**Background**
A small maker of light flying craft sells from a catalogue to university labs, survey crews and flying schools. They need a long-range camera quadcopter with 7-inch propellers, flown by radio through video goggles. Their pilots crash and repair in the field, and they replace electronics with standard units.

**Goals**
- Carry 0.8 kg on top (flight battery and action camera) through full-thrust pull-outs.
- Give 23 N of thrust at each propeller for bursts of 5 s, and three times the all-up weight without a time limit.
- Weigh under 550 g without battery.
- Fit a case bay of 450 x 420 x 80 mm with propellers on and the video antenna off.
- Let the camera's tilt be set by hand from 0 to 35 degrees upward.
- Hold control (915 MHz) and video (5.8 GHz) links over 3 km in clear sight.
- Let the part that a crash breaks most often be changed within 15 minutes, with hand keys and no soldering.

**Constraints**
- 3,000 craft a year, at a catalogue price of about €450 without battery, radio and goggles.
- Battery: six cells, 22.2 V, XT60 plug, held by two 20 mm straps.
- Propellers: 5 mm bore, M5 nut. Motor face: four M3 on a 19 mm circle.
- Circuit boards: M3 on a 30.5 mm square. Camera: 19 mm wide, M2 side screws. Video transmitter: M2 on a 20 mm square. Video antenna: SMA.
- Outdoor use in dry weather; landings on grass and gravel.
- The maker is a light machining and moulding shop. Its moulds fill edges thinner than 1 mm only close beside a 1 mm wall. Final assembly is by hand.

# The design

**1. What a pull-out does to 1.35 kg**

At the brief's limits the craft weighs 0.55 + 0.8 = 1.35 kg, or 13.2 N. Four propellers at 23 N give 92 N, which is 7 g. The load on top then presses with 0.8 x 9.81 x 7 = 55 N. Hover takes 3.3 N a motor, and three times the weight takes 9.9 N. Each arm must carry 23 N upward at its end.

**2. Four discs that miss the body and fit the case**

The motors stand 223 mm apart crosswise and 193 mm lengthwise, 295 mm on the diagonal. The 178 mm discs cover 401 x 371 mm, with 15 mm between tips lengthwise.

- A square on the same diagonal brings the discs within 2 mm of the top deck's nose corners. The wide pattern leaves 6 mm.
- A 223 mm square also fits the case, but its arms are 10 mm longer and bend about 30% more.

**3. Arms that break alone**

A one-piece frame would need a 5 mm blank of about 590 cm², and a single crack would scrap it. Four separate arms need strips of about 160 x 23 mm, 147 cm² in all. The price and the repair target both decide for separate arms. One shape serves all four corners, turned over for two of them.

Each arm is T700 carbon-epoxy laminate, 5 mm thick and 10.5 mm wide.

- Bending at the first root screw: 23 N x 111.5 mm over a net section of 10.1 x 5 mm gives 61 MPa, ignoring the clamp's help. The peak at the hole's edge has to be set against the laminate's strength.
- Deflection over the free 107 mm: 23 x 106.8³ / (3 x 55,000 x 109) = 1.6 mm. Glass laminate at about 20 GPa would give over 4 mm.

The roots lie between a 3 mm bottom plate and two 2 mm clamp plates. Two M3 screws hold each arm, and their press nuts sit on top of the clamp, so that tension pulls them into the plate. Each clamp plate bridges a left and a right root, which butt on the centre line.

**4. A low stack under the battery**

The boards could stand on the clamp plates, but this would lift the battery by 7 mm. Instead the lower one, the speed controller, sinks between the front and rear arm roots, with 1 mm free at each end. The decks can then stand 25 mm apart, and the stack screws end 3 mm below the top plate.

The top plate is 2 mm thick with a triangular lattice. Between the short standoffs, 72 mm apart, 55 N gives 55 x 72 / 8 = 495 N·mm. The narrowest section is about 11.6 x 2 mm, so the stress is 64 MPa and the sag about 0.6 mm. A 2 mm rubber pad lifts the battery clear of the 1.65 mm screw heads.

**5. Torque without gears**

Ideal power for 23 N through a 178 mm disc is about 447 W. At 20,000 rpm that is 0.21 N·m before blade losses. The motor gives 0.0073 N·m/A x 45 A = 0.33 N·m at peak, so the propeller must reach 65% of the ideal. This needs a thrust test; if it falls short, blades or stator must change. At 22.2 V and 1,300 rpm/V the no-load speed is 28,900 rpm, so a reducer has no job.

If current follows thrust, 9.9 N takes 19 A, against a continuous rating of 22 A.

The outrunner has a bought 28 mm stator and a rotor of 14 magnets, with a 0.4 mm air gap. Two 685 bearings sit in an aluminium base, either side of a step. Thrust pulls the lower bearing up against that step, so no press fit has to carry it. An O-ring under the lower bearing takes out the play.

**6. Blades that the mould can fill**

The propellers are polycarbonate, moulded in two hands. A thin blade would fly better, but the shop's moulds can't fill it. The sections are therefore 3.5 mm thick near the hub and 1.2 mm at the tip, and close to 0.4 mm only at the trailing edge. Estimated blade pull at 20,000 rpm is 486 N on 28 mm² at the root, or 17 MPa, to be proved by spinning. Thrust bends the root too, which has to be worked out, with fatigue, before release.

**7. 180 A for five seconds**

One four-in-one speed controller saves three boards and their wiring. The flight controller sits above it on silicone grommets. A 1.5 mm aluminium spreader covers the MOSFETs.

- Battery leads are 12 AWG. They are sleeved and tied to the rear clamp plate, so that a pull doesn't reach the solder, and rise through a lined slot in the top plate.
- Three 18 AWG leads run along each arm under two releasable ties.
- A fuse would stop all four motors in flight, so there is none. The flight controller cuts back to 60 A after 5 s, and bars a second burst until plug and leads have cooled.

**8. Eyes and aerials clear of carbon**

Carbon conducts, so both antennas stand outside the plates. A TPU boom on the tail holds the SMA socket 27 mm above the top deck, and gives in a crash where a socket on the transmitter would tear off. The control dipole snaps into a TPU holder, with its axis 11 mm behind the bottom plate.

The camera turns on two M2 screws between carbon cheeks. The top plate's nose is notched, so that the lens can rise in front of it.

**Making, at 3,000 a year**
- Carbon plates: routed, with no tool to pay for. Screw holes have 0.3 mm lead-ins on both faces.
- Standoffs, motor bases, bell caps, flux rings: turned; bases and caps are then milled.
- Shafts: turned soft, hardened, then ground on journal and press seat.
- Propellers, tail mount, dipole holder: injection moulded, with draft.
- Battery pad: cut on a steel-rule die.
- Heat spreader: laser cut.
- Speed and flight controllers: FR4 boards, with their parts placed and reflowed.
- Bought: wound stators, magnets, bearings, camera, transmitter, receiver, antennas, plug and its printed label, ties, fasteners.

**Assembly and service**
1. Press four nuts for the stack screws into the bottom plate and tape the receiver on. Fit the clamp plates with their nuts and short standoffs. Lay arms and clamp plates over the upright arm screws, and drive them.
2. Build and balance the motors, and screw them to the arms from below.
3. Tie the battery leads, then fit and solder the speed controller. Add spreader and flight controller.
4. Fit transmitter, cheeks, camera, long standoffs, dipole holder and dipole.
5. Close the top plate; add pad, tail mount and video antenna, and stick the label on the plug. Propellers go on last.

To change an arm, open two ties by their thumb tabs, take out four motor screws and two root screws, and slide the arm out. The motor stays on its leads.

**Check against the brief**
- 0.8 kg on top at 7 g: not shown yet; plain bending gives 64 MPa in the top plate, 61 MPa in the arms, and at most about 140 MPa in the bottom plate (46 N x 96.5 mm over 21 x 3 mm). Before release, the peaks at holes and window corners must be worked out and compared with what the laminate bears.
- 23 N a propeller for 5 s: to be tested. Plug and leads may warm by about 75 K in such a burst. The flight controller therefore bars a second burst until they have cooled, which costs the pilot full thrust meanwhile (the buyer has to be asked whether that will do), and a label on the plug tells the pilot to strap the battery clear of the leads and to let plug and leads cool before touching them; both waits and the surface heat of leads and plug have to be measured.
- Three times the weight continuously: 19 A against 22 A; to be tested, as the speed controller relies on the air of flight for cooling.
- Under 550 g: to be summed from the drawn parts and weighed; 470 g is only an estimate, from the parts of similar craft.
- Case bay: met, 401 x 371 x 66 mm in 450 x 420 x 80 mm.
- Camera tilt: met, 0 to 40 degrees for the 0 to 35 asked.
- Links over 3 km: to be tested.
- Arm change in 15 minutes: no soldering, and hand keys are enough, as the two ties open by hand and close again; plain ties would need a cutter and two spares. The time is to be tested. The ties' grip under vibration and in landings on gravel has to be tested too, as a loose lead could reach the propeller.
- €450 at 3,000 a year: not costed; parts, labour and shop hours have to be added up before release. Separate arms of one shape, untooled plates and the four-in-one controller serve it.
- Standard interfaces: met, with 5 mm shafts and M5 nuts, M3 on 19 and 30.5 mm, M2 on 20 mm, a 19 mm camera bay, XT60 and SMA; the two battery straps pass between the stack and the top plate.
- Outdoor use in dry weather, landings on grass and gravel: to be tested; the craft lands on the screw heads under the bottom plate.

Weak spots still open:
- With about 65 g at its end, an arm rings near 76 Hz, or 4,600 rpm. Hover is near 7,600 rpm, but spin-up and steep descents pass through it, so every rotor is balanced. The propellers need a balance limit too.
- Full thrust exceeds the O-ring's estimated 19 N preload, so the rotor may lift slightly. A harder ring or more squeeze must raise the preload above 23 N.
- The thick blades cost some efficiency; the thrust test has to show how much.
- The battery leads bend tightly, to 6 or 7 mm radius; their maker has to allow it, or the loops must widen.
- The motors are open to grit; if gravel landings clog them, the vents need screens.

design.py (build123d, millimetres) builds the pieces and their assembly, and ends with product, the parts list, where each made piece names the folder of its shop programs. Its other words: bodies: what moves as one, the first standing still; joins: how the copies of a body hold; joints: a tree, each at 0 in the pose drawn; holds_by: the pair that keeps a setting, or hand, or load; flexible: thin and springy; cables: drawn only; order: each copy with the way it comes from, and how far; show: about six seconds of the product at work; in_place: wound, tied or threaded where it sits; carries: the load of its use; yearly: how many are made in a year; spec: the ratings, loads, sizes and flows of such a product; drives: what moves each axis; tools: tool points with their payload; balances: it walks, flies, swims or balances. Part 1 of 2:

FILE: design.py
"""7-inch long-range FPV quadcopter: x to its right, y forward, z up."""
import math

from build123d import *


# ---------------------------------------------------------------- frame
MOTOR_X, MOTOR_Y = 111.5, 96.5
ARM_ANGLE = 34
LAMINATE = "T700 carbon-epoxy laminate, 0/90 plies under 3K twill, 55 GPa"  # all plates
BOTTOM_T, ARM_T, CLAMP_T, TOP_T, PAD_T, CHEEK_T = 3, 5, 2, 2, 2, 2
BUTTON_D, BUTTON_H = 5.7, 1.65  # ISO 7380 M3 head; the craft lands on these
DECK_GAP = 25
BOTTOM_Z = BUTTON_H
ARM_Z = BOTTOM_Z + BOTTOM_T
MOTOR_Z = CLAMP_Z = ARM_Z + ARM_T
CLAMP_TOP = CLAMP_Z + CLAMP_T
TOP_Z = ARM_Z + DECK_GAP
ROOF_Z = TOP_Z + TOP_T
M3_CLEAR, M2_CLEAR, M3_CLOSE = 3.2, 2.2, 3.1  # the arms' screws locate them in close holes
LEAD_IN = 0.3
PRESS_NUT_HOLE, PRESS_NUT_D, PRESS_NUT_H, PRESS_NUT_SHANK = 4.2, 6.3, 1.5, 0.9
NOSE_POST, MID_POST, TAIL_POST = (15, 71), (10, 36), (10.5, -89)
POST_D, POST_WAIST, POST_END, POST_TAPER, POST_CHAMFER = 5.8, 4.2, 5, 2, 0.3
POST_THREAD, M3_CORE = 7, 2.5
SHORT_POST = TOP_Z - CLAMP_TOP
ARM_W, ROOT_W, ARM_TIP = 10.5, 13.2, 27.5
ARM_SCREWS = ((-111.5, 0), (-124, -0.6))  # along and across the arm from the motor axis
ROOT_RELIEF = 3.4  # the root slides out past the head of the standoff's screw
LUG_END, ROOT_Y = -106.8, 22.5
ROOT_GAP = 0.05  # the left and right roots butt on the centre line
MOTOR_CIRCLE, MOTOR_OPENING = 19, 8  # standard motor face: 4 x M3 on a 19 mm circle
STACK_PITCH = 30.5  # standard flight stack: 4 x M3 on a 30.5 mm square
WAIST_X = 19.5
DECK_X, PAD_X = 13.5, 12.5
LATTICE_X, LATTICE_Y, RIB = 9.5, 31, 3
LEAD_SLOT_W, LEAD_SLOT_Y, LEAD_SLOT_R = 12, (-41, -63), 4
EDGING_T, EDGING_LIP = 0.8, 1.2  # lines the leads' slot
CAMERA_W = 19  # standard micro camera bay
CAMERA_AT, CAMERA_TILT = (0, 65, ARM_Z + 10), 20
CHEEK_X = CAMERA_W / 2 + CHEEK_T / 2
CAMERA_WASHER_T = 0.3  # ISO 7089 M2
TAB_Y, TAB_L, TAB_PLAY, TAB_RELIEF = 55, 8, 0.05, 0.8
CHEEK_PINCH = 0.04  # at each deck: the cheeks stand taller than the standoffs, and the decks clamp them
TIE_PLACES, TIE_W, TIE_T = (-61, -101.3), 2.5, 1

# ---------------------------------------------------------------- motor 2807, heights from the base's face
BELL_D, RING_BORE, RING_Z = 33.6, 31.6, (5.5, 14.2)
CAP_TOP, CAP_SHOULDER, CAP_UNDER = 17, 2.4, 15.4
SEAT_D, SEAT_Z = 13, 19.5
SERRATIONS, SERRATION_DEPTH = 12, 0.4  # the propeller's hub beds into these
SPIGOT_BORE, SPIGOT_Z, GLUE_GAP = 29.2, 11.5, 0.06
SPIGOT_PLAY = 0.02  # centres the flux ring within 0.01
VENTS, VENT_R, SPOKE_W, VENT_CORNER = 6, (7.4, 13.8), 2.4, 1.5
STATOR_D, STATOR_Z, TEETH = 28, (6, 13), 12
YOKE_D, TOOTH_W, SHOE_T, SLOT_W, COIL_RISE = 16.4, 2.2, 1, 1.6, 1.8
MAGNETS, MAGNET_W, MAGNET_T, MAGNET_PLAY = 14, 5, 1.4, 0.2  # air gap 0.4
BASE_D, BASE_FOOT_D, BASE_T, SCALLOP_R, SCALLOP_AT = 30, 24, 3.4, 5.5, 14
COLUMN_D, COLUMN_TOP, SHOULDER_D = 13, 14, 15
BEARING_BORE, BEARING_D, BEARING_W, INNER_RING_D = 5, 11, 5, 6.9  # bearing 685
BEARING_Z, BEARING_PRESS = (2.5, COLUMN_TOP - BEARING_W), 0.015  # tight to 130 C, and bonded besides
STEP_D = 9.6  # the step between the bearings bears on their outer rings only
SHAFT_D, SHAFT_TOP, THREAD_FROM = 5, 33.5, 25  # standard propeller shaft: 5 mm, M5
JOURNAL_D = BEARING_BORE - 0.01  # 5 f6: the rotor slides into its bearings, and the O-ring moves the lower inner ring
COLLAR_D, CAP_BORE, CAP_PRESS = 6.8, 5.5, 0.035  # the press fit holds the shaft while the lock nut is turned
O_RING_CORD, O_RING_SQUEEZE, END_WASHER_T, END_THREAD = 1, 0.25, 0.5, 5.5
SHAFT_FOOT = BEARING_Z[0] - O_RING_CORD + O_RING_SQUEEZE
PUTTY_W, PUTTY_T, PUTTY_H = 1.6, 1, 3  # the most that a rotor takes, 0.15 g mm

# ---------------------------------------------------------------- propeller 7 x 4 x 3
BLADES, HUB_D, HUB_H, HUB_BORE, HUB_DRAFT = 3, 13, 7, 5.1, 0.6
CORE_CIRCLE, CORE_D, CORE_DEPTH = 9, 1.8, 4.5  # one core hole between each two roots
CAMBER, TRAILING_EDGE, ROOT_FILLET = 0.035, 0.4, 1
CREST, TAIL_TAPER = 0.25, 1.7
# radius, leading edge y, trailing edge y, leading edge z, trailing edge z, thickness
BLADE = [(3.5, 4.2, -4.2, 3.8, 2.4, 3.7), (8, 4.8, -4.9, 4.4, 2, 3.5), (13, 6.1, -6.2, 5.4, 1.4, 2.9), (19, 8.4, -7.8, 6.2, 0.8, 2.3), (26, 9.8, -8.5, 6.4, 0.5, 2.1),
         (33, 10.3, -8.8, 6.4, 0.5, 2), (40, 10.2, -8.8, 6.4, 0.6, 2), (47, 9.7, -8.6, 6.2, 0.7, 1.9), (54, 8.9, -8.3, 5.8, 0.8, 1.9), (61, 7.9, -7.9, 5.3, 0.9, 1.8),
         (68, 6.8, -7.5, 4.8, 1, 1.8), (75, 5.5, -7, 4.2, 1.1, 1.7), (81, 4.2, -6.5, 3.6, 1.2, 1.6), (85, 3.1, -6.1, 3.2, 1.3, 1.5), (87.5, 1.6, -5.6, 2.8, 1.3, 1.4), (89, -1.2, -4.8, 2.1, 1.5, 1.2)]
# name, side, end, hand (1 turns anticlockwise seen from above), heading of the first blade
ROTORS = [("front left", -1, 1, 1, 23), ("front right", 1, 1, -1, 40), ("rear right", 1, -1, 1, 84), ("rear left", -1, -1, -1, 76)]

# ---------------------------------------------------------------- electronics
BOARD_T, BOARD_HOLE = 1.6, 4
ESC_SIZE, FC_SIZE, BOARD_CORNER = (45, 43), (38, 38), 3
GROMMET_D, GROMMET_THIN, GROMMET_THICK = 6.2, 2, 2.6  # as the nuts squeeze them, from 6.6 tall
GROMMET_H = GROMMET_THIN + BOARD_T + GROMMET_THICK
STACK_Z, STACK_SPACER = ARM_Z + PRESS_NUT_H, 2  # the stack stands low between the arm roots, 1 mm clear; its grommets let it sway by half of that at most
ESC_Z = STACK_Z + GROMMET_THIN
SPREADER_W, SPREADER_T, SPREADER_NOTCH = 37, 1.5, (11, 13)
SPREADER_Z = STACK_Z + GROMMET_H
FC_Z = SPREADER_Z + SPREADER_T + STACK_SPACER + GROMMET_THICK
FET_X, FET_H, GAP_PAD = 16.3, 0.8, (4, 23)  # two rows of MOSFETs, each under a pad that is squeezed from 2 mm
STACK_TOP = FC_Z + BOARD_T + GROMMET_THIN
ESC_TOP, FC_TOP = ESC_Z + BOARD_T, FC_Z + BOARD_T
HARNESS_X, ESC_SOCKET_Y, CAMERA_SOCKET_X, SIDE_SOCKET_Y, SOCKET_Z = -4, 18.9, 6.5, 4.2, 1.5  # JST SH sockets, 1 mm pitch
PHASE_PAD_X, PHASE_PAD_Y = 20.6, (12.25, 7.35, 2.45)
BATTERY_PAD, BATTERY_HOLE_D = (4, -17.5), 3.5  # plated through, for 12 AWG; plus on the right
LEAD_SLEEVE_D, LEAD_SLEEVE_Y, LEAD_TIE_Y = 5, (-22.5, -37.5), -34.5  # the battery leads cross the rear clamp plate sleeved, and are tied to it
LEAD_Z = CLAMP_TOP + LEAD_SLEEVE_D / 2
CAPACITOR_D, CAPACITOR_L, CAPACITOR_AT = 10, 20, (-3, -27, CLAMP_TOP + 10.3)
LEG_D, LEG_PITCH, LEG_SLEEVE_D, BEAD_X, BEAD_W = 0.6, 5, 1.2, -9.5, 5
CAPACITOR_HOLES, CAPACITOR_HOLE_D = ((9.5, -20), (12.5, -20)), 0.9
VTX_SIZE, VTX_Y, VTX_PITCH, VTX_SPACER = (25, 37, 6.5), -65.5, 20, 3  # M2 on a 20 mm square
VTX_Z = ARM_Z + VTX_SPACER
RECEIVER_SIZE, RECEIVER_Y = (12, 12, 3), -40.5
PHASE_WIRE, BATTERY_WIRE, SIGNAL_WIRE = 2.2, 4, 0.8
PLUG_AT, PLUG_WAY, PLUG_UP = (7, -71, ROOF_Z + 11.8), (-0.72, -0.13, 0.67), (0.44, 0.62, 0.6)
PLUG_W, PLUG_T, PLUG_L, SHEATH_L, PIN_PITCH = 15.6, 8, 16, 6.5, 7.2  # XT60
LABEL_SIZE = (11.5, 0.2, 15)  # five lines of print
RATED_AMPS, PEAK_AMPS, TORQUE_CONSTANT = 22, 45, 0.0073  # in each motor's winding; N m/A

# ---------------------------------------------------------------- tail
MOUNT_T, MOUNT_X, MOUNT_Y = 2.2, 15, (9, -4.5)
BOOM_ANGLE, BOOM_FOOT, BOOM_L = 45, -3.6, 37.8
BOOM_W, BOOM_H, BOOM_BORE, BOOM_BLEND, MOUNT_EDGE = 13, 12, 6, 6, 0.6
HEAD_W, HEAD_H, HEAD_L = 15, 17, 6
SMA_D, SMA_FLANGE, SMA_PITCH, SMA_PILOT = 6.35, (5.8, 16, 1.5), 12.2, 1.8  # SMA two-hole flange socket, 1/4-36
STEM_D, STEM_RUN, STEM_BEND_R, STEM_BEND, STEM_END = 4, 86.5, 62, 37, 6
RADOME_D, RADOME_H = 18.4, 14
DIPOLE_AT, DIPOLE_SPAN = (0, -104.3, ARM_Z + 5.5), 145
DIPOLE_BARREL_D, DIPOLE_NECK_D = 9, 4.5
SLEEVE_D, FLOOR_T, EAR_X, EAR_R = 9, 3, (11.5, 17), 5.2
EAR_THROAT, EAR_MOUTH, EAR_JAW = 3, 4.8, 4.5
YOKE_T, YOKE_H = 3, 8
DRAFT = 0.75

UP = (Align.CENTER, Align.CENTER, Align.MIN)
DOWN = (Align.CENTER, Align.CENTER, Align.MAX)


# ================================================================ helpers
def rounded(corners):
    """A flat face through corners (x, y, radius)."""
    if sum(a[0] * b[1] - a[1] * b[0] for a, b in zip(corners, corners[1:] + corners[:1])) < 0:
        corners = corners[::-1]
    arcs = []
    for before, (x, y, r), after in zip(corners[-1:] + corners[:-1], corners, corners[1:] + corners[:1]):
        at = Vector(x, y)
        a, b = ((Vector(*p[:2]) - at).normalized() for p in (before, after))
        half = math.acos(a.dot(b)) / 2
        arcs.append((at + a * (r / math.tan(half)), at + (a + b).normalized() * (r / math.sin(half) - r), at + b * (r / math.tan(half)), r))
    edges = []
    for (start, middle, end, r), following in zip(arcs, arcs[1:] + arcs[:1]):
        edges += [Edge.make_three_point_arc(start, middle, end)] if r else []
        edges.append(Edge.make_line(end, following[0]))
    return Face(Wire(edges))


def both_sides(corners):
    """The right half of an outline, completed by its mirror image."""
    return corners + [(-x, y, r) for x, y, r in reversed(corners) if x]


def flipped(corners, sx=1, sy=1):
    return [(sx * x, sy * y, r) for x, y, r in corners]


def pair(x, y):
    return [(-x, y), (x, y)]


def four(x, y):
    return pair(x, y) + pair(x, -y)


def from_arm(u, v=0):
    """A place on the front right arm (u outward from the motor, v across) in the frame's plan."""
    c, s = math.cos(math.radians(ARM_ANGLE)), math.sin(math.radians(ARM_ANGLE))
    return MOTOR_X + u * c - v * s, MOTOR_Y + u * s + v * c


def to_arm(x, y):
    c, s = math.cos(math.radians(ARM_ANGLE)), math.sin(math.radians(ARM_ANGLE))
    return (x - MOTOR_X) * c + (y - MOTOR_Y) * s, (y - MOTOR_Y) * c - (x - MOTOR_X) * s


def turned(profile):
    """The half section (radius, z) of a round piece."""
    return Plane.XZ * Face(Wire.make_polygon(profile))


ARM_SCREW_PLACES = [(x, end * y) for end in (1, -1) for screw in ARM_SCREWS for x, y in pair(*from_arm(*screw))]
STACK_PLACES = four(STACK_PITCH / 2, STACK_PITCH / 2)
LONG_POST_PLACES = pair(*NOSE_POST) + pair(*TAIL_POST)
SHORT_POST_PLACES = four(*MID_POST)
VTX_PLACES = [(x, VTX_Y + y) for x, y in four(VTX_PITCH / 2, VTX_PITCH / 2)]
MOTOR_HOLES = four(MOTOR_CIRCLE / 2 * math.sqrt(0.5), MOTOR_CIRCLE / 2 * math.sqrt(0.5))
LUG = [(*from_arm(LUG_END, ROOT_W / 2), 3.5), (*from_arm(LUG_END, -ROOT_W / 2), 3.5), (WAIST_X, 25, 6)]
LUGS = LUG + flipped(LUG[::-1], sy=-1)
CENTRE_WINDOW = [(0, 3, 1.5), (6.5, 13.5, 1.5), (-6.5, 13.5, 1.5)]
SIDE_WINDOW = [(3.5, 0, 1.5), (13.5, -7, 1.5), (13.5, 7, 1.5)]
CENTRE_WINDOWS = [CENTRE_WINDOW, flipped(CENTRE_WINDOW, sy=-1), SIDE_WINDOW, flipped(SIDE_WINDOW, sx=-1)]


def lattice():
    """Eight triangles between the crossed ribs of the battery deck."""
    half = (LATTICE_Y - RIB / 2) / 2
    slant = math.atan2(LATTICE_X, half)
    dx, dy, r = RIB / 2 / math.cos(slant), RIB / 2 / math.sin(slant), 0.9
    end = [(0, dy, r), (LATTICE_X - dx, half, r), (dx - LATTICE_X, half, r)]
    side = [(dx, 0, r), (LATTICE_X, dy - half, r), (LATTICE_X, half - dy, r)]
    cell = [end, flipped(end, sy=-1), side, flipped(side, sx=-1)]
    return [[(x, y + way * (LATTICE_Y - half), r) for x, y, r in window] for way in (1, -1) for window in cell]


def tab_slots():
    with BuildSketch(mode=Mode.PRIVATE) as slots:
        with Locations(*pair(CHEEK_X, TAB_Y)):
            Rectangle(CHEEK_T + TAB_PLAY, TAB_L + TAB_PLAY)
            with GridLocations(1, TAB_L + TAB_PLAY - 2 * TAB_RELIEF, 1, 2):
                SlotCenterToCenter(CHEEK_T + TAB_PLAY, 2 * TAB_RELIEF)  # the cutter runs out sideways, so that the tab's square ends bear
    return slots.sketch


def lead_slot(grown=0):
    with BuildSketch(mode=Mode.PRIVATE) as slot:
        with Locations((0, sum(LEAD_SLOT_Y) / 2)):
            RectangleRounded(LEAD_SLOT_W + 2 * grown, LEAD_SLOT_Y[0] - LEAD_SLOT_Y[1] + 2 * grown, LEAD_SLOT_R + grown)
    return slot.sketch


def screw_mouths(plate):
    """The rims of a plate's screw holes, on both faces."""
    return plate.edges().filter_by(GeomType.CIRCLE).filter_by(lambda edge: edge.is_closed and round(2 * edge.radius, 2) in (M2_CLEAR, M3_CLOSE, M3_CLEAR))


# ================================================================ carbon plates
def make_arm():
    w, root = ARM_W / 2, ROOT_W / 2
    pad = [(-27, w, 30), (-13, 8.5, 6), (-10, 11.3, 3), (-4.5, 11.3, 4), (0, 10, 5), (4.5, 11.3, 4), (10, 11.3, 3), (12, 8.8, 2), (22.5, 5, 8)]
    heel = (ROOT_GAP - from_arm(0, ROOT_RELIEF)[0]) / math.cos(math.radians(ARM_ANGLE))
    butt = [(-113.8, root, 0.8), (-115.6, ROOT_RELIEF, 3), (heel, ROOT_RELIEF, 0.8), (*to_arm(ROOT_GAP, ROOT_Y), 1), (*to_arm(13.5, ROOT_Y), 4)]
    outline = [(-111, root, 10), (-104.5, w, 5), *pad, (ARM_TIP, 0, 4), *flipped(pad[::-1], sy=-1), (-104.5, -w, 5), (-111, -root, 10), *butt[::-1]]
    with BuildPart() as arm:
        with BuildSketch():
            add(rounded(outline))
            add(rounded([(13.5, -5.2, 1.5), (24.5, 0, 1.5), (13.5, 5.2, 1.5)]), mode=Mode.SUBTRACT)  # window in the guard tip
            Circle(MOTOR_OPENING / 2, mode=Mode.SUBTRACT)
            with Locations(*MOTOR_HOLES):
                Circle(M3_CLEAR / 2, mode=Mode.SUBTRACT)
            with Locations(*ARM_SCREWS):
                Circle(M3_CLOSE / 2, mode=Mode.SUBTRACT)
        extrude(amount=ARM_T)
        chamfer(screw_mouths(arm), LEAD_IN)
    return arm.part


def make_bottom_plate():
    nose = [(0, 80, 12), (11.5, 85, 3), (20.5, 71, 6), (15, 61, 8), (15, 43, 1.5)]
    tail = [(18.3, -50.5, 3), (12.8, -54.5, 3), (12.8, -70, 3), (18.3, -74, 2), (18.3, -81, 2), (15, -84, 3), (15, -93.5, 4)]
    nose_window = [(-6, 44, 1.5), (6, 44, 1.5), (6, 56, 1.5), (-6, 56, 1.5)]
    with BuildPart() as plate:
        with BuildSketch():
            add(rounded(both_sides(nose + LUGS + tail)))
            add([rounded(window) for window in CENTRE_WINDOWS + [nose_window]], mode=Mode.SUBTRACT)
            add(tab_slots(), mode=Mode.SUBTRACT)
            with Locations((0, VTX_Y)):
                SlotOverall(20, 9, rotation=90, mode=Mode.SUBTRACT)  # air to the transmitter
            with Locations(*ARM_SCREW_PLACES):
                Circle(M3_CLOSE / 2, mode=Mode.SUBTRACT)
            with Locations(*LONG_POST_PLACES, *SHORT_POST_PLACES):  # the last four let a key reach the short standoffs' screws
                Circle(M3_CLEAR / 2, mode=Mode.SUBTRACT)
            with Locations(*STACK_PLACES):
                Circle(PRESS_NUT_HOLE / 2, mode=Mode.SUBTRACT)
            with Locations(*VTX_PLACES):
                Circle(M2_CLEAR / 2, mode=Mode.SUBTRACT)
        extrude(amount=BOTTOM_T)
        chamfer(screw_mouths(plate), LEAD_IN)
    return plate.part


def make_clamp_plate():
    """Bridges the roots of a left and a right arm."""
    outline = [(15, 40.5, 4), *LUG[:2], (13.5, ROOT_Y, 4), (4.5, ROOT_Y, 1.5), (3, 26, 1.5)]
    with BuildPart() as plate:
        with BuildSketch():
            add(rounded(both_sides(outline)))
            with Locations(*pair(*MID_POST)):
                Circle(M3_CLEAR / 2, mode=Mode.SUBTRACT)
            with Locations(*[(x, y) for x, y in ARM_SCREW_PLACES if y > 0]):
                Circle(PRESS_NUT_HOLE / 2, mode=Mode.SUBTRACT)
            with Locations(*pair(LEAD_SLEEVE_D + TIE_T / 2, -LEAD_TIE_Y)):
                SlotCenterToCenter(TIE_W, TIE_T + 0.6, rotation=90, mode=Mode.SUBTRACT)  # for the battery leads' tie
        extrude(amount=CLAMP_T)
        chamfer(screw_mouths(plate), LEAD_IN)
    return plate.part


def make_top_plate():
    outline = [(0, 68, 5), (12.5, 79.5, 5), (20.8, 71.5, 5), (DECK_X + 0.5, 60, 10), (DECK_X, 42, 10), (DECK_X + 0.7, 36, 10), (DECK_X, 30, 10),
               (DECK_X, -30, 10), (DECK_X + 0.7, -36, 10), (DECK_X, -42, 10), (DECK_X, -56, 10), (11, -64, 8), (11, -72, 8), (MOUNT_X, -79, 6), (MOUNT_X, -93.5, 4),
               (5, -93.5, 1.5), (3.5, -86, 3)]
    eye = [(2, 66, 1.2), (8.5, 68, 1.2), (5, 57.5, 1.2)]
    diamond = [(0, 47.5, 3), (10, 44.5, 0.9), (0, 41.5, 3), (-10, 44.5, 0.9)]
    with BuildPart() as plate:
        with BuildSketch():
            add(rounded(both_sides(outline)))
            add([rounded(window) for window in lattice() + [eye, flipped(eye, sx=-1), diamond]], mode=Mode.SUBTRACT)
            add(tab_slots(), mode=Mode.SUBTRACT)
            add(lead_slot(), mode=Mode.SUBTRACT)  # way for the battery leads
            with Locations(*LONG_POST_PLACES, *SHORT_POST_PLACES):
                Circle(M3_CLEAR / 2, mode=Mode.SUBTRACT)
        extrude(amount=TOP_T)
        chamfer(screw_mouths(plate), LEAD_IN)
    return plate.part


def make_cheek():
    """Drawn flat: x runs forward, y up from the bottom plate."""
    a, b, foot, head = TAB_Y - TAB_L / 2, TAB_Y + TAB_L / 2, -CHEEK_PINCH, DECK_GAP + CHEEK_PINCH
    outline = [(44, foot, 1), (a, foot, 0), (a, -BOTTOM_T + 0.2, 0.5), (b, -BOTTOM_T + 0.2, 0.5), (b, foot, 0), (83, foot, 1), (83, head, 17),
               (b, head, 0), (b, DECK_GAP + TOP_T, 0.5), (a, DECK_GAP + TOP_T, 0.5), (a, head, 0), (44, head, 1)]
    with BuildPart() as cheek:
        with BuildSketch():
            add(rounded(outline))
            with Locations(*[(x, y) for x in (a - 0.6, b + 0.6) for y in (foot - 0.6, head + 0.6)]):
                Circle(0.9, mode=Mode.SUBTRACT)  # reliefs at the tabs' roots
            add(rounded([(47.5, 3.5, 1), (56, 3.5, 1), (47.5, 10, 1)]), mode=Mode.SUBTRACT)
            with Locations((CAMERA_AT[1], CAMERA_AT[2] - ARM_Z)):
                Circle(M2_CLEAR / 2, mode=Mode.SUBTRACT)
        extrude(amount=CHEEK_T)
        chamfer(screw_mouths(cheek), LEAD_IN)
    return cheek.part


def pad_outline():
    x, y = MID_POST
    inner, notch, slot, front = x - 3.3, 3.3, LEAD_SLOT_W / 2 + EDGING_LIP + 0.2, LEAD_SLOT_Y[0] + EDGING_LIP + 0.2
    return both_sides([(inner, y + 1.5, 1.5), (inner, y - notch, 3), (PAD_X, y - notch, 1.5), (PAD_X, notch - y, 1.5), (inner, notch - y, 3), (inner, -y - notch, 3),
                       (PAD_X, -y - notch, 1.5), (PAD_X, -57, 3), (slot, -61, 1.5), (slot, front, LEAD_SLOT_R + EDGING_LIP)])


def make_battery_pad():
    with BuildPart() as pad:
        with BuildSketch():
            add(rounded(pad_outline()))
            add([rounded(window) for window in lattice()], mode=Mode.SUBTRACT)
        extrude(amount=PAD_T)
    return pad.part


# ================================================================ standoffs
def standoff(length):
    r, w, c = POST_D / 2, POST_WAIST / 2, POST_CHAMFER
    half = [(M3_CORE / 2, POST_THREAD), (1.5, POST_THREAD), (1.5, 0.2), (1.7, 0), (r - c, 0), (r, c), (r, POST_END), (w, POST_END + POST_TAPER)]
    with BuildPart() as post:
        revolve(turned(half + [(x, length - z) for x, z in reversed(half)]), Axis.Z)
    return post.part


def make_long_standoff():
    return standoff(DECK_GAP)


def make_short_standoff():
    return standoff(SHORT_POST)


# ================================================================ motor
def make_motor_base():
    seat, step, column, c = (BEARING_D - BEARING_PRESS) / 2, STEP_D / 2, (COLUMN_D - GLUE_GAP) / 2, LEAD_IN
    low, high = BEARING_Z[0] + BEARING_W, BEARING_Z[1]
    section = [(seat + c, 0), (BASE_FOOT_D / 2, 0), (BASE_D / 2, BASE_T - 0.6), (BASE_D / 2, BASE_T), (SHOULDER_D / 2, BASE_T), (SHOULDER_D / 2, STATOR_Z[0]),
               (column, STATOR_Z[0]), (column, COLUMN_TOP - c), (column - c, COLUMN_TOP), (seat + c, COLUMN_TOP), (seat, COLUMN_TOP - c),
               (seat, high), (step, high), (step, low), (seat, low), (seat, c)]
    with BuildPart() as base:
        revolve(turned(section), Axis.Z)
        with PolarLocations(SCALLOP_AT, 4):
            Cylinder(SCALLOP_R, BASE_T, align=UP, mode=Mode.SUBTRACT)  # air and the leads pass between the four legs
        with Locations(*MOTOR_HOLES):
            Cylinder(1.5, BASE_T, align=UP, mode=Mode.SUBTRACT)
    return base.part


def vent():
    """One window between two spokes of the bell, centred on +x."""
    with BuildSketch(mode=Mode.PRIVATE) as window:
        Circle(VENT_R[1])
        Circle(VENT_R[0], mode=Mode.SUBTRACT)
        apex, slope = SPOKE_W / 2 / math.sin(math.pi / VENTS), math.tan(math.pi / VENTS)
        Polygon((apex, 0), (apex + BELL_D, -BELL_D * slope), (apex + BELL_D, BELL_D * slope), align=None, mode=Mode.INTERSECT)
        fillet(window.vertices().filter_by(lambda v: abs(v.Y) > 0.1), VENT_CORNER)
    return window.sketch


def cap_section():
    r, spigot, bore, c = BELL_D / 2, (RING_BORE - SPIGOT_PLAY) / 2, CAP_BORE / 2, LEAD_IN
    return [(bore + c, CAP_UNDER, 0), (SPIGOT_BORE / 2, CAP_UNDER, 0.5), (SPIGOT_BORE / 2, SPIGOT_Z, 0), (spigot - c, SPIGOT_Z, 0), (spigot, SPIGOT_Z + c, 0),
            (spigot, RING_Z[1], 0), (r, RING_Z[1], 0), (r, CAP_TOP, CAP_SHOULDER), (SEAT_D / 2 + 1, CAP_TOP + 1, 1), (SEAT_D / 2, SEAT_Z, 0), (bore, SEAT_Z, 0), (bore, CAP_UNDER + c, 0)]


def make_bell_cap():
    with BuildPart() as cap:
        revolve(Plane.XZ * rounded(cap_section()), Axis.Z)
        with BuildSketch(Plane.XY.offset(CAP_UNDER)):
            with PolarLocations(0, VENTS):
                add(vent())
        extrude(amount=SEAT_Z, mode=Mode.SUBTRACT)
        with Locations((0, 0, STATOR_Z[1])):
            with PolarLocations(RING_BORE / 2, MAGNETS):
                Box(6, MAGNET_W + MAGNET_PLAY, 3, align=DOWN, mode=Mode.SUBTRACT)  # the teeth between these notches space the magnets
        with Locations((0, 0, SEAT_Z)):
            with PolarLocations(SEAT_D / 2, SERRATIONS):
                Box(SEAT_D - 4, SERRATION_DEPTH * math.sqrt(2), SERRATION_DEPTH * math.sqrt(2), rotation=(45, 0, 0), mode=Mode.SUBTRACT)
    return cap.part


def make_flux_ring():
    r, bore, (low, high), c = BELL_D / 2, RING_BORE / 2, RING_Z, LEAD_IN
    with BuildPart() as ring:
        revolve(turned([(bore, low), (r - c, low), (r, low + c), (r, high), (bore + c, high), (bore, high - c)]), Axis.Z)
    return ring.part


def make_motor_shaft():
    r, journal, collar, seat, c = SHAFT_D / 2, JOURNAL_D / 2, COLLAR_D / 2, (CAP_BORE + CAP_PRESS) / 2, LEAD_IN
    drilled = SHAFT_FOOT + END_THREAD + 1.5
    section = [(1.5, SHAFT_FOOT + 0.2), (1.7, SHAFT_FOOT), (journal - c, SHAFT_FOOT), (journal, SHAFT_FOOT + c), (journal, COLUMN_TOP), (collar, COLUMN_TOP), (collar, CAP_UNDER), (seat, CAP_UNDER),
               (seat, SEAT_Z - 1), (r, SEAT_Z - 0.3), (r, SHAFT_TOP - 0.6), (r - 0.6, SHAFT_TOP), (0, SHAFT_TOP),
               (0, drilled + 0.75), (M3_CORE / 2, drilled), (M3_CORE / 2, SHAFT_FOOT + END_THREAD), (1.5, SHAFT_FOOT + END_THREAD)]
    with BuildPart() as shaft:
        revolve(turned(section), Axis.Z)
    return shaft.part


def make_stator_core():
    with BuildPart() as core:
        with BuildSketch(Plane.XY.offset(STATOR_Z[0])):
            Circle(STATOR_D / 2)
            Circle(STATOR_D / 2 - SHOE_T, mode=Mode.SUBTRACT)
            with PolarLocations(STATOR_D / 2, TEETH, 180 / TEETH):
                Rectangle(4 * SHOE_T, SLOT_W, mode=Mode.SUBTRACT)
            with PolarLocations((YOKE_D + STATOR_D) / 4 - SHOE_T / 2, TEETH):
                Rectangle((STATOR_D - YOKE_D) / 2, TOOTH_W)
            Circle(YOKE_D / 2)
            Circle(COLUMN_D / 2, mode=Mode.SUBTRACT)
        extrude(amount=STATOR_Z[1] - STATOR_Z[0])
    return core.part


def make_winding():
    inner, outer, stack = YOKE_D / 2 + 0.2, STATOR_D / 2 - SHOE_T - 0.4, STATOR_Z[1] - STATOR_Z[0]
    middle = sum(STATOR_Z) / 2
    with BuildPart(mode=Mode.PRIVATE) as coil:
        for r in (inner, outer):
            with BuildSketch(Plane.YZ.offset(r)):
                RectangleRounded(2 * r * math.tan(math.pi / TEETH) - 0.5, stack + 2 * COIL_RISE, 1.6)
        loft()
        Box(2 * STATOR_D, TOOTH_W + 0.1, stack + 0.1, mode=Mode.SUBTRACT)
    with BuildPart() as winding:
        with Locations((0, 0, middle)):
            with PolarLocations(0, TEETH):
                add(coil.part)
        with Locations((0, 0, STATOR_Z[0] - 1.3)):  # the wires that link the coils
            Cylinder(inner + 1.2, 0.8, align=UP)
            Cylinder(inner + 0.5, 0.8, align=UP, mode=Mode.SUBTRACT)
    return winding.part


def make_magnet():
    with BuildPart() as magnet:
        with BuildSketch(Plane.XY.offset(STATOR_Z[0])):
            Circle((RING_BORE - GLUE_GAP) / 2)
            Circle(RING_BORE / 2 - MAGNET_T, mode=Mode.SUBTRACT)
            with Locations((RING_BORE / 2, 0)):
                Rectangle(6, MAGNET_W, mode=Mode.INTERSECT)
        extrude(amount=STATOR_Z[1] - STATOR_Z[0])
    return magnet.part


def make_balancing_putty():
    """Lies between two magnets. Each finished rotor is spun and trimmed to grade G6.3, 0.06 g mm, at the gap and by the amount that the machine finds."""
    with BuildPart() as putty:
        with BuildSketch(Plane.XY.offset(STATOR_Z[0])):
            Circle((RING_BORE - GLUE_GAP) / 2)
            Circle(RING_BORE / 2 - PUTTY_T, mode=Mode.SUBTRACT)
            with PolarLocations(RING_BORE / 2, 1, 180 / MAGNETS):
                Rectangle(6, PUTTY_W, mode=Mode.INTERSECT)
        extrude(amount=PUTTY_H)
    return putty.part


def ring(bore, outside, height):
    with BuildPart() as part:
        Cylinder(outside / 2, height, align=UP)
        Cylinder(bore / 2, height, align=UP, mode=Mode.SUBTRACT)
    return part.part


def make_bearing_inner():
    return ring(BEARING_BORE, INNER_RING_D, BEARING_W)


def make_bearing_outer():
    r, inner, shield, c = BEARING_D / 2, INNER_RING_D / 2 + 0.05, STEP_D / 2 - 0.2, 0.3
    with BuildPart() as outer:
        revolve(turned([(inner, c), (shield, c), (shield, 0), (r, 0), (r, BEARING_W), (shield, BEARING_W), (shield, BEARING_W - c), (inner, BEARING_W - c)]), Axis.Z)
    return outer.part


def make_o_ring():
    with BuildPart() as o_ring:
        Torus((SHAFT_D + O_RING_CORD) / 2, O_RING_CORD / 2)
    return o_ring.part


def make_end_washer():
    return ring(M3_CLEAR, 7, END_WASHER_T)


# ================================================================ propellers
def blade_point(row, t, lift=0):
    """A point at t of the chord from the leading edge: on the back (lift 1), the camber line (0) or the face (-1). The nose is an ellipse, and the tail curves in to its edge."""
    r, lead_y, trail_y, lead_z, trail_z, thick = row
    width = lead_y - trail_y
    closing = max(2, (1 - CREST) * width / TAIL_TAPER)
    half = lift and (thick * math.sqrt(1 - (1 - t / CREST) ** 2) if t < CREST else thick - (thick - TRAILING_EDGE) * ((t - CREST) / (1 - CREST)) ** closing) / 2
    return Vector(r, lead_y - width * t, lead_z + (trail_z - lead_z) * t + 4 * CAMBER * width * t * (1 - t) + lift * half)


def blade_section(row, steps=12):
    """One curve from the trailing edge over the back, round the nose and along the face."""
    stations = range(-steps, steps + 1)
    points = [blade_point(row, 1 - math.cos(math.pi / 2 * k / steps), -math.copysign(1, k)) for k in stations]
    return Face(Wire([Edge.make_spline(points, parameters=list(stations)), Edge.make_line(points[-1], points[0])]))


def make_propeller_ccw():
    r, bore, lean = HUB_D / 2, HUB_BORE / 2, HUB_H * math.tan(math.radians(HUB_DRAFT))
    with BuildPart(mode=Mode.PRIVATE) as blade:  # with its root's blend, which runs out just inside the hub
        Cone(r - 0.01, r - 0.01 - lean, HUB_H, rotation=(0, 0, 180), align=UP)
        loft([blade_section(row) for row in BLADE])
        fillet(blade.faces().filter_by(GeomType.CONE).edges().filter_by(GeomType.BSPLINE).filter_by(lambda edge: edge.length > 2), ROOT_FILLET)
        split(bisect_by=Plane.YZ.offset(bore + 0.7))
    with BuildPart() as prop:
        revolve(Rot(0, 0, 180 / BLADES) * turned([(bore + lean, 0), (r, 0), (r - lean, HUB_H), (bore, HUB_H)]), Axis.Z)
        with PolarLocations(0, BLADES):
            add(blade.part)
        with PolarLocations(CORE_CIRCLE / 2, BLADES, 180 / BLADES):
            Cone(CORE_D / 2, CORE_D / 2 - 0.1, CORE_DEPTH, align=UP, mode=Mode.SUBTRACT)
    return prop.part


def make_propeller_cw():
    with BuildPart() as prop:
        add(mirror(make_propeller_ccw(), Plane.XZ, mode=Mode.PRIVATE))
    return prop.part


def make_propeller_nut():
    with BuildPart() as nut:
        with BuildSketch():
            RegularPolygon(4, 6, major_radius=False)
        extrude(amount=4.6)
        revolve(turned([(0, 0), (5.5, 0), (5.5, 0.8), (3.9, 1.7), (3.9, 5.6), (3.2, 6.4), (0, 6.4)]), Axis.Z)
        revolve(turned([(0, 6), (2.9, 6), (3, 6.4), (0, 6.4)]), Axis.Z, mode=Mode.SUBTRACT)  # the insert lies below the rolled rim
        Cylinder(SHAFT_D / 2, 7, align=UP, mode=Mode.SUBTRACT)
    return nut.part


# ================================================================ tail mouldings
BOOM = Plane((0, BOOM_FOOT, 0), (1, 0, 0), (0, -math.cos(math.radians(BOOM_ANGLE)), math.sin(math.radians(BOOM_ANGLE))))


def drafted(corners, width):
    """A bar across x with the side outline given (y, z, radius), drafted both ways from the middle; the edges of its sides are rounded."""
    with BuildPart(mode=Mode.PRIVATE) as bar:
        extrude(Plane.YZ * rounded(corners), amount=width / 2, both=True, taper=DRAFT)
        fillet(bar.faces().filter_by(Axis.X).edges(), MOUNT_EDGE)
    return bar.part


def on_boom(along, across, radius=0):
    at = BOOM.from_local_coords((0, across, along))
    return at.Y, at.Z, radius


def tail_mount_body():
    top, under, lean = BOOM_H / 2 + 0.5, 0.5 - BOOM_H / 2, math.tan(math.radians(BOOM_ANGLE))
    root, toe = on_boom((MOUNT_T - 0.2) / math.sin(math.radians(BOOM_ANGLE)) - top / lean, top, BOOM_BLEND), MOUNT_Y[0] - 2
    boom = [(toe, 0, 0), (toe, root[1], 0), root, on_boom(BOOM_L - 1, top), on_boom(BOOM_L - 1, under), on_boom(-under / lean, under)]
    head = [on_boom(BOOM_L - HEAD_L - 3, top - 1), on_boom(BOOM_L - HEAD_L, HEAD_H / 2, 1), on_boom(BOOM_L, HEAD_H / 2, 0.8),
            on_boom(BOOM_L, -HEAD_H / 2, 0.8), on_boom(BOOM_L - HEAD_L, -HEAD_H / 2, 1), on_boom(BOOM_L - HEAD_L - 4, under + 1)]
    with BuildPart(mode=Mode.PRIVATE) as body:
        with BuildSketch():
            add(rounded(both_sides([(0, MOUNT_Y[0], 20), (MOUNT_X, MOUNT_Y[0] - 4, 4), (MOUNT_X, MOUNT_Y[1] + 0.2, 4), (0, MOUNT_Y[1], 0)])))
        extrude(amount=MOUNT_T)
        add(drafted(boom, BOOM_W))
        add(drafted(head, HEAD_W))
    return body.part


def boom_pins():
    """The pigtail's bore and the pilots of the socket's two screws."""
    with BuildPart(mode=Mode.PRIVATE) as pins:
        with Locations(BOOM.offset(BOOM_L)):
            Cone(BOOM_BORE / 2 - 0.5, BOOM_BORE / 2, BOOM_L + BOOM_H, align=DOWN)
            with Locations((0, SMA_PITCH / 2), (0, -SMA_PITCH / 2)):
                Cylinder(SMA_PILOT / 2, HEAD_L, align=DOWN)
    return pins.part


def make_tail_mount():
    with BuildPart() as mount:
        add(tail_mount_body())
        add(boom_pins(), mode=Mode.SUBTRACT)
        with Locations(*pair(TAIL_POST[0], 0)):
            Cylinder(M3_CLEAR / 2, MOUNT_T, align=UP, mode=Mode.SUBTRACT)
    return mount.part


DIPOLE_Y, DIPOLE_Z = DIPOLE_AT[1] - TAIL_POST[1], DIPOLE_AT[2] - ARM_Z
EAR_BACK = DIPOLE_Y - DIPOLE_NECK_D / 2 - EAR_JAW


def holder_body():
    slope, top = math.tan(math.radians(DRAFT)), DIPOLE_Z + EAR_R
    ear = [(0, 0, 0), (0, top - 2.5, 0), (DIPOLE_Y + 2, top, 10), (EAR_BACK + 0.2, top, 5.5), (EAR_BACK, FLOOR_T, 0), (EAR_BACK + 2, 0, 0)]
    inner, outer = EAR_X
    plan = [(TAIL_POST[0] - 1, -1, 0), (TAIL_POST[0] + SLEEVE_D / 2 - 0.5, -1, 0), (outer, -9, 5), (outer, -30, 0), (inner, -30, 0), (inner, -9, 3)]
    with BuildPart(mode=Mode.PRIVATE) as body:
        with BuildSketch(Plane.YZ):
            add(rounded(ear))
        extrude(amount=outer, both=True)
        extrude(rounded(plan), amount=top, dir=(0, 0, 1), taper=DRAFT, mode=Mode.INTERSECT)
        mirror(about=Plane.YZ)
        with Locations((0, -6, 0)):
            Box(2 * inner + 2, 7, FLOOR_T, align=UP)
        with Locations(*pair(TAIL_POST[0], 0)):
            Cone(SLEEVE_D / 2, SLEEVE_D / 2 - DECK_GAP * slope, DECK_GAP, align=UP)
        with BuildSketch(Plane.XY.offset(DECK_GAP - YOKE_H)):
            Rectangle(2 * TAIL_POST[0], YOKE_T)
        extrude(amount=YOKE_H, taper=DRAFT)
    return body.part


def holder_cores():
    """The sleeves' bores, and the keyholes that the dipole snaps into from below."""
    with BuildPart(mode=Mode.PRIVATE) as cores:
        with BuildSketch(Plane.YZ):
            with Locations((DIPOLE_Y, DIPOLE_Z)):
                Circle(DIPOLE_NECK_D / 2)
            with Locations((DIPOLE_Y, 0)):
                add(rounded(both_sides([(EAR_MOUTH / 2, 0, 0), (EAR_THROAT / 2, DIPOLE_Z - DIPOLE_NECK_D / 2, 0), (EAR_THROAT / 2, DIPOLE_Z, 0)])))
        extrude(amount=EAR_X[1], both=True)
        with Locations(*pair(TAIL_POST[0], 0)):
            Cone(POST_D / 2 + 0.2, POST_D / 2 - 0.03, DECK_GAP, align=UP)
    return cores.part


def make_dipole_holder():
    with BuildPart() as holder:
        add(holder_body())
        add(holder_cores(), mode=Mode.SUBTRACT)
    return holder.part


# ================================================================ boards
def board(size, lead_holes=()):
    with BuildPart() as plate:
        with BuildSketch():
            RectangleRounded(*size, BOARD_CORNER)
            with Locations(*STACK_PLACES):
                Circle(BOARD_HOLE / 2, mode=Mode.SUBTRACT)
            for places, d in lead_holes:
                with Locations(*places):
                    Circle(d / 2, mode=Mode.SUBTRACT)
        extrude(amount=BOARD_T)
    return plate.part


def make_speed_controller():
    return board(ESC_SIZE, [(CAPACITOR_HOLES, CAPACITOR_HOLE_D), (pair(*BATTERY_PAD), BATTERY_HOLE_D)])


def make_flight_controller():
    return board(FC_SIZE)


def make_heat_spreader():
    """Rides on the speed controller's grommets, over its MOSFETs; the notches pass the harness and the battery leads."""
    edge, (x, y) = SPREADER_W / 2, SPREADER_NOTCH
    front = [(x, y, 2), (x, edge, 1), (edge, edge, 3)]
    with BuildPart() as plate:
        with BuildSketch():
            add(rounded(both_sides(front + flipped(front[::-1], sy=-1))))
            with Locations(*STACK_PLACES):
                Circle(M3_CLEAR / 2, mode=Mode.SUBTRACT)
        extrude(amount=SPREADER_T)
    return plate.part


# ================================================================ bought units
def make_grommet():
    r, neck = GROMMET_D / 2, BOARD_HOLE / 2
    section = [(1.5, 0, 0), (r, 0, 0.6), (r, GROMMET_THIN, 0.3), (neck, GROMMET_THIN, 0), (neck, GROMMET_THIN + BOARD_T, 0),
               (r, GROMMET_THIN + BOARD_T, 0.3), (r, GROMMET_H, 0.6), (1.5, GROMMET_H, 0)]
    with BuildPart() as grommet:
        revolve(Plane.XZ * rounded(section), Axis.Z)
    return grommet.part


def make_gap_pad():
    with BuildPart() as pad:
        Box(*GAP_PAD, GROMMET_THICK - FET_H, align=DOWN)
    return pad.part


def capacitor_leg(k, start=0.0, end=0.0):
    """From the can's end, slanting down to its hole; start and end shorten it from the can and from the board's top."""
    (x, y, z), (hole_x, hole_y), side = CAPACITOR_AT, CAPACITOR_HOLES[k], LEG_PITCH * (0.5 - k)
    with BuildLine(mode=Mode.PRIVATE) as leg:
        FilletPolyline((CAPACITOR_L / 2 + start, side, 0), (CAPACITOR_L / 2 + 1.5, side, 0), (hole_x - x, hole_y - y, ESC_TOP + 2 - z), (hole_x - x, hole_y - y, ESC_TOP + end - z), radius=1)
    return leg.line


def make_capacitor():
    with BuildPart() as capacitor:
        Cylinder(CAPACITOR_D / 2, CAPACITOR_L, rotation=(0, 90, 0))
        fillet(capacitor.edges().filter_by(GeomType.CIRCLE), 0.8)
        for k in (0, 1):
            for d, path in ((LEG_D, capacitor_leg(k, -1, -BOARD_T - 0.3)), (LEG_SLEEVE_D, capacitor_leg(k, -0.5, 0.2))):  # each leg is sleeved from the can to the board
                with BuildSketch(Plane(path @ 0, z_dir=(1, 0, 0))):
                    Circle(d / 2)
                sweep(path=path)
    return capacitor.part


def make_solder_joint():
    with BuildPart() as joint:
        Box(2.6, 3.2, 1.7, align=UP)
        fillet(joint.edges().filter_by_position(Axis.Z, 0.5, 2), 1.1)
    return joint.part


def make_battery_joint():
    """The lead's stripped end, bent down into its plated hole and soldered."""
    with BuildPart() as joint:
        Box(5, 5, 4.6, align=UP)
        fillet(joint.edges().filter_by_position(Axis.Z, 0.5, 5), 2)
        Cylinder(BATTERY_HOLE_D / 2 - 0.1, BOARD_T, align=DOWN)
    return joint.part


def make_capacitor_bead():
    """Beds the can on the speed controller's rear margin, so that it moves with the board and its legs don't work."""
    (_, y, z), edge = CAPACITOR_AT, -ESC_SIZE[1] / 2
    side = [(edge + 2.5, ESC_TOP, 0), (edge + 2.5, ESC_TOP + 4, 4), (y + CAPACITOR_D / 2 - 0.5, z - 1, 0), (y + 1, z - CAPACITOR_D / 2 + 0.5, 0), (edge, ESC_TOP + 3.5, 2), (edge, ESC_TOP, 0)]
    with BuildPart() as bead:
        extrude(Plane.YZ * rounded(side), amount=BEAD_W / 2, both=True)
        with Locations((0, y, z)):
            Cylinder(CAPACITOR_D / 2, 2 * BEAD_W, rotation=(0, 90, 0), mode=Mode.SUBTRACT)
    return bead.part


def make_lead_sleeve():
    return ring(BATTERY_WIRE + 0.1, LEAD_SLEEVE_D, LEAD_SLEEVE_Y[0] - LEAD_SLEEVE_Y[1])


def make_lead_tie():
    """Drawn closed round both sleeved leads and the clamp plate's web; z = 0 is the plate's underside."""
    w, top = LEAD_SLEEVE_D, CLAMP_T + LEAD_SLEEVE_D
    loop = lambda t: rounded(both_sides([(w + t, top + t, w / 2 + t), (w + t, -t, t)]))
    with BuildPart() as tie:
        with BuildSketch(Plane.XZ):
            add(loop(TIE_T))
            add(loop(0), mode=Mode.SUBTRACT)
        extrude(amount=TIE_W / 2, both=True)
        with Locations((0, 0, top + 0.1)):
            Box(4.5, 4.5, 3.2, align=UP)
        fillet(tie.edges().group_by(Axis.Z)[-1], 0.8)
    return tie.part


def make_slot_edging():
    """A soft channel over both edges of the top plate's slot."""
    with BuildPart() as edging:
        with BuildSketch(Plane.XY.offset(-EDGING_T)):
            add(lead_slot(EDGING_LIP))
            add(lead_slot(-EDGING_T), mode=Mode.SUBTRACT)
        extrude(amount=TOP_T + 2 * EDGING_T)
        fillet(edging.edges().filter_by(Plane.XY), 0.6)
        with BuildSketch():
            add(lead_slot(2 * EDGING_LIP))
            add(lead_slot(), mode=Mode.SUBTRACT)
        extrude(amount=TOP_T, mode=Mode.SUBTRACT)
    return edging.part


def make_camera():
    """Looks along +y; the origin is on its pivot."""
    with BuildPart() as camera:
        with Locations((0, 0.8, 0)):
            Box(CAMERA_W, 10, CAMERA_W)
        fillet(camera.edges().filter_by(Axis.Y), 2)
        chamfer(camera.edges().group_by(Axis.Y)[0], 1.9)
        revolve(Face(Wire.make_polygon([(0, 5), (7.5, 5), (7.5, 8), (6, 8.5), (6, 12), (7, 12.5), (7, 17.5), (6.5, 18), (5.2, 18), (5.2, 17), (0, 17)])), Axis.Y)
        with Locations(*pair(CAMERA_W / 2, 0)):
            Cylinder(1, 8, rotation=(0, 90, 0), mode=Mode.SUBTRACT)
    return camera.part


def make_camera_lens():
    with BuildPart() as lens:
        with BuildSketch():
            with BuildLine():
                Polyline((5.2, 17.3), (5.2, 17), (0, 17), (0, 18.4))
                TangentArc((0, 18.4), (5.2, 17.3), tangent=(1, 0))
            make_face()
        revolve(axis=Axis.Y)
    return lens.part

def make_camera_washer():
    return ring(M2_CLEAR, 5, CAMERA_WASHER_T)


def make_transmitter_board():
    w, l, _ = VTX_SIZE
    with BuildPart() as unit:
        with BuildSketch():
            RectangleRounded(w, l, 1.5)
            with GridLocations(VTX_PITCH, VTX_PITCH, 2, 2):
                Circle(M2_CLEAR / 2, mode=Mode.SUBTRACT)
        extrude(amount=2.5)
        with Locations((0, l / 2 - 2.5, 2.5)):
            Box(9, 4.2, 3, align=UP)  # supply and video socket
    return unit.part


def make_transmitter_sink():
    w, l, h = VTX_SIZE
    with BuildPart() as sink:
        with BuildSketch(Plane.XY.offset(2.5)):
            with Locations((0, -2.75)):
                RectangleRounded(w, l - 5.5, 1.5)
            with GridLocations(VTX_PITCH, VTX_PITCH, 2, 2):
                Circle(1, mode=Mode.SUBTRACT)
        extrude(amount=h - 2.5)
        with Locations((0, -2.75, h)):
            with GridLocations(2.6, 1, 7, 1):
                Box(1.2, l, 1.5, align=DOWN, mode=Mode.SUBTRACT)  # fins
        with Locations((-3, 6, h - 1.5)):
            Cylinder(3.8, 4.5, align=UP)  # cover of the converter's choke
        chamfer(sink.edges().group_by(Axis.Z)[-1], 0.6)
    return sink.part


def make_transmitter_spacer():
    return ring(M2_CLEAR, 4, VTX_SPACER)


def make_stack_spacer():
    return ring(M3_CLEAR, 6, STACK_SPACER)


def make_receiver():
    with BuildPart() as receiver:
        Box(*RECEIVER_SIZE, align=UP)
        fillet(receiver.edges().filter_by_position(Axis.Z, 1, 4), 0.8)
    return receiver.part


def plug_section(inset=0):
    w, t = PLUG_W / 2 - inset, PLUG_T / 2 - inset
    return rounded([(w, t, 0.6), (2.6 - w, t, 0.6), (-w, t - 2.4, 0.6), (-w, 2.4 - t, 0.6), (2.6 - w, -t, 0.6), (w, -t, 0.6)])


def make_plug_housing():
    with BuildPart() as housing:
        extrude(Plane.XY.offset(SHEATH_L) * plug_section(), amount=PLUG_L)
        extrude(Plane.XY.offset(SHEATH_L + PLUG_L) * plug_section(0.7), amount=-8, mode=Mode.SUBTRACT)
        with Locations(*pair(PIN_PITCH / 2, 0)):
            Cylinder(2, SHEATH_L + PLUG_L, align=UP, mode=Mode.SUBTRACT)
    return housing.part


def make_plug_sheath():
    with BuildPart() as sheath:
        extrude(plug_section(), amount=SHEATH_L)
        fillet(sheath.edges().group_by(Axis.Z)[0], 0.5)
        with Locations(*pair(PIN_PITCH / 2, 0)):
            Cylinder(BATTERY_WIRE / 2 + 0.1, SHEATH_L, align=UP, mode=Mode.SUBTRACT)
    return sheath.part


def make_plug_pin():
    with BuildPart() as pin:
        with Locations((0, 0, 3)):
            Cylinder(2, SHEATH_L + PLUG_L - 11, align=UP)
            Cylinder(1.75, SHEATH_L + PLUG_L - 4.5, align=UP)  # 3.5 mm contact
        fillet(pin.edges().group_by(Axis.Z)[-1], 1)
        with Locations((0, 0, SHEATH_L + PLUG_L)):
            Box(0.4, 5, 6, align=DOWN, mode=Mode.SUBTRACT)
            Box(5, 0.4, 6, align=DOWN, mode=Mode.SUBTRACT)
    return pin.part


def make_plug_label():
    """Sticks to the plug's broad face that looks up and back."""
    with BuildPart() as label:
        with Locations((1.1, -PLUG_T / 2, SHEATH_L + PLUG_L / 2)):
            Box(*LABEL_SIZE, align=(Align.CENTER, Align.MAX, Align.CENTER))
    return label.part


def make_sma_socket():
    w, l, t = SMA_FLANGE
    with BuildPart() as socket:
        with BuildSketch():
            SlotOverall(l, w, rotation=90)
            with Locations((0, SMA_PITCH / 2), (0, -SMA_PITCH / 2)):
                Circle(1.25, mode=Mode.SUBTRACT)
        extrude(amount=t)
        Cylinder(SMA_D / 2, 7.5, align=UP)
        Cylinder(2, 8, align=DOWN)  # the pigtail's ferrule
    return socket.part


def make_antenna_plug():
    with BuildPart() as plug:
        with BuildSketch(Plane.XY.offset(3.6)):
            RegularPolygon(4, 6, major_radius=False)
        extrude(amount=4.9)
        Cylinder(SMA_D / 2, 7.5, align=UP, mode=Mode.SUBTRACT)
    return plug.part


def stem_path():
    with BuildLine(Plane.YZ, mode=Mode.PRIVATE) as path:
        run = Line((0, 24), (0, STEM_RUN))
        bend = JernArc(run @ 1, run % 1, STEM_BEND_R, -STEM_BEND)
        Line(bend @ 1, bend @ 1 + (bend % 1) * STEM_END)
    return path.line


def make_antenna_stem():
    with BuildPart() as stem:
        with BuildSketch(Plane.XY.offset(24)):
            Circle(STEM_D / 2)
        sweep(path=stem_path())
        revolve(turned([(0, 8.5), (3.4, 8.5), (3.3, 15), (2.8, 17), (2.6, 24), (STEM_D / 2, 26.5), (0, 26.5)]), Axis.Z)  # boot
    return stem.part


def make_antenna_cap():
    r = RADOME_D / 2
    with BuildPart() as cap:
        revolve(Plane.XZ * rounded([(0, 0, 0), (2.5, 0, 0), (r, 1, 2.5), (r, RADOME_H, 2.2), (5.8, RADOME_H, 0), (5.5, RADOME_H - 0.3, 0), (0, RADOME_H - 0.3, 0)]), Axis.Z)
    return cap.part


def make_dipole():
    tip, barrel, neck = DIPOLE_SPAN / 2, EAR_X[0] - 0.2, DIPOLE_NECK_D / 2
    half = [(barrel, DIPOLE_BARREL_D / 2, 1.5), (barrel, neck, 0), (EAR_X[1] + 0.5, neck, 0.5), (EAR_X[1] + 0.5, 0.95, 0), (tip - 16, 0.95, 0), (tip - 15, 1.7, 0), (tip, 1.7, 1.2), (tip, 0, 0)]
    with BuildPart() as dipole:
        revolve(rounded(both_sides(half)), Axis.X)
        with BuildSketch(Plane.XZ):
            Circle(2)
        extrude(amount=-9)  # the coaxial lead's relief
    return dipole.part


def make_cable_tie():
    """Drawn closed round an arm and its three leads; x runs along the arm, z = 0 is the arm's underside."""
    w, top = ARM_W / 2, ARM_T + PHASE_WIRE + 0.1
    loop = lambda t: rounded(both_sides([(4.2 + t * 0.6, top + t, 1.5 + t), (w + t, ARM_T + t * 0.3, t), (w + t, -t, t)]))
    with BuildPart() as tie:
        with BuildSketch(Plane.YZ):
            add(loop(TIE_T))
            add(loop(0), mode=Mode.SUBTRACT)
        extrude(amount=TIE_W / 2, both=True)
        with Locations((0, 0, -0.1)):
            Box(4.5, 4.5, 3.2, align=DOWN)
        fillet(tie.edges().group_by(Axis.Z)[0], 0.8)
        with Locations((0, 3.5, -2.6)):
            Box(2.5, 3.5, 0.8, align=UP)  # thumb tab that opens the tie; the head stands lower and shields it
    return tie.part


# ================================================================ fasteners
def button_screw(length):
    with BuildPart() as screw:
        with BuildSketch(Plane.XZ):
            with BuildLine():
                Polyline((1.2, BUTTON_H), (0, BUTTON_H), (0, -length), (1.15, -length), (1.5, 0.35 - length), (1.5, 0), (BUTTON_D / 2, 0), (BUTTON_D / 2, 0.25))
                RadiusArc((BUTTON_D / 2, 0.25), (1.2, BUTTON_H), -3.3)
            make_face()
        revolve(axis=Axis.Z)
        with BuildSketch(Plane.XY.offset(BUTTON_H)):
            RegularPolygon(1, 6, major_radius=False)
        extrude(amount=-1.04, mode=Mode.SUBTRACT)
    return screw.part


def cap_screw(d, length, head, key):
    with BuildPart() as screw:
        revolve(turned([(0, -length), (0.38 * d, -length), (d / 2, 0.12 * d - length), (d / 2, 0), (head / 2, 0), (head / 2, 0.9 * d), (0.46 * head, d), (0, d)]), Axis.Z)
        with BuildSketch(Plane.XY.offset(d)):
            RegularPolygon(key / 2, 6, major_radius=False)
        extrude(amount=-0.55 * d, mode=Mode.SUBTRACT)
    return screw.part


def pan_screw(d, length):
    with BuildPart() as screw:
        revolve(turned([(0, -length), (0.38 * d, -length), (d / 2, 0.12 * d - length), (d / 2, 0), (d, 0), (d, 0.36 * d), (0.6 * d, 0.8 * d), (0, 0.8 * d)]), Axis.Z)
        with Locations((0, 0, 0.8 * d)):
            Box(d, 0.25 * d, 0.45 * d, align=DOWN, mode=Mode.SUBTRACT)
            Box(0.25 * d, d, 0.45 * d, align=DOWN, mode=Mode.SUBTRACT)
    return screw.part


def make_socket_screw():
    with BuildPart() as screw:
        revolve(turned([(0, -6.5), (0.2, -6.5), (1.1, -4.74), (1.1, 0), (2.1, 0), (2.1, 1.06), (1.4, 1.83), (0, 1.83)]), Axis.Z)
        with Locations((0, 0, 1.83)):
            Box(2.2, 0.5, 1, align=DOWN, mode=Mode.SUBTRACT)
            Box(0.5, 2.2, 1, align=DOWN, mode=Mode.SUBTRACT)
    return screw.part


def make_press_nut():
    with BuildPart() as nut:
        revolve(turned([(1.5, -PRESS_NUT_SHANK), (PRESS_NUT_HOLE / 2, -PRESS_NUT_SHANK), (PRESS_NUT_HOLE / 2, 0), (PRESS_NUT_D / 2, 0), (PRESS_NUT_D / 2, PRESS_NUT_H), (1.5, PRESS_NUT_H)]), Axis.Z)
    return nut.part


def make_stack_nut():
    with BuildPart() as nut:
        with BuildSketch():
            RegularPolygon(2.75, 6, major_radius=False)
        extrude(amount=2.4)
        revolve(turned([(1.5, 0), (2.75, 0), (3.2, 0.34), (3.2, 2.06), (2.75, 2.4), (1.5, 2.4)]), Axis.Z, mode=Mode.INTERSECT)
        revolve(turned([(1.5, 2.4), (2.6, 2.4), (2.6, 3.4), (2.2, 4), (1.5, 4)]), Axis.Z)  # the nylon insert's collar
    return nut.part


# ================================================================ places
UNDER = Rot(180, 0, 0)  # a screw that goes in from below
MOTORS = [Location((sx * MOTOR_X, sy * MOTOR_Y, MOTOR_Z), (0, 0, math.degrees(math.atan2(sy * math.sin(math.radians(ARM_ANGLE)), sx * math.cos(math.radians(ARM_ANGLE))))))
          for _, sx, sy, _, _ in ROTORS]
ARMS = [motor * (Pos(0, 0, -ARM_T) if sx == sy else UNDER) for motor, (_, sx, sy, _, _) in zip(MOTORS, ROTORS)]
PROPELLERS = [Location((sx * MOTOR_X, sy * MOTOR_Y, MOTOR_Z + SEAT_Z), (0, 0, heading)) for _, sx, sy, _, heading in ROTORS]
CAMERA = Location(CAMERA_AT, (CAMERA_TILT, 0, 0))
CAMERA_PIVOTS = [CAMERA * Pos(side * (CAMERA_W / 2 + CHEEK_T), 0) * Rot(0, side * 90, 0) for side in (-1, 1)]
SMA = Pos(0, TAIL_POST[1], ROOF_Z) * BOOM.offset(BOOM_L).location
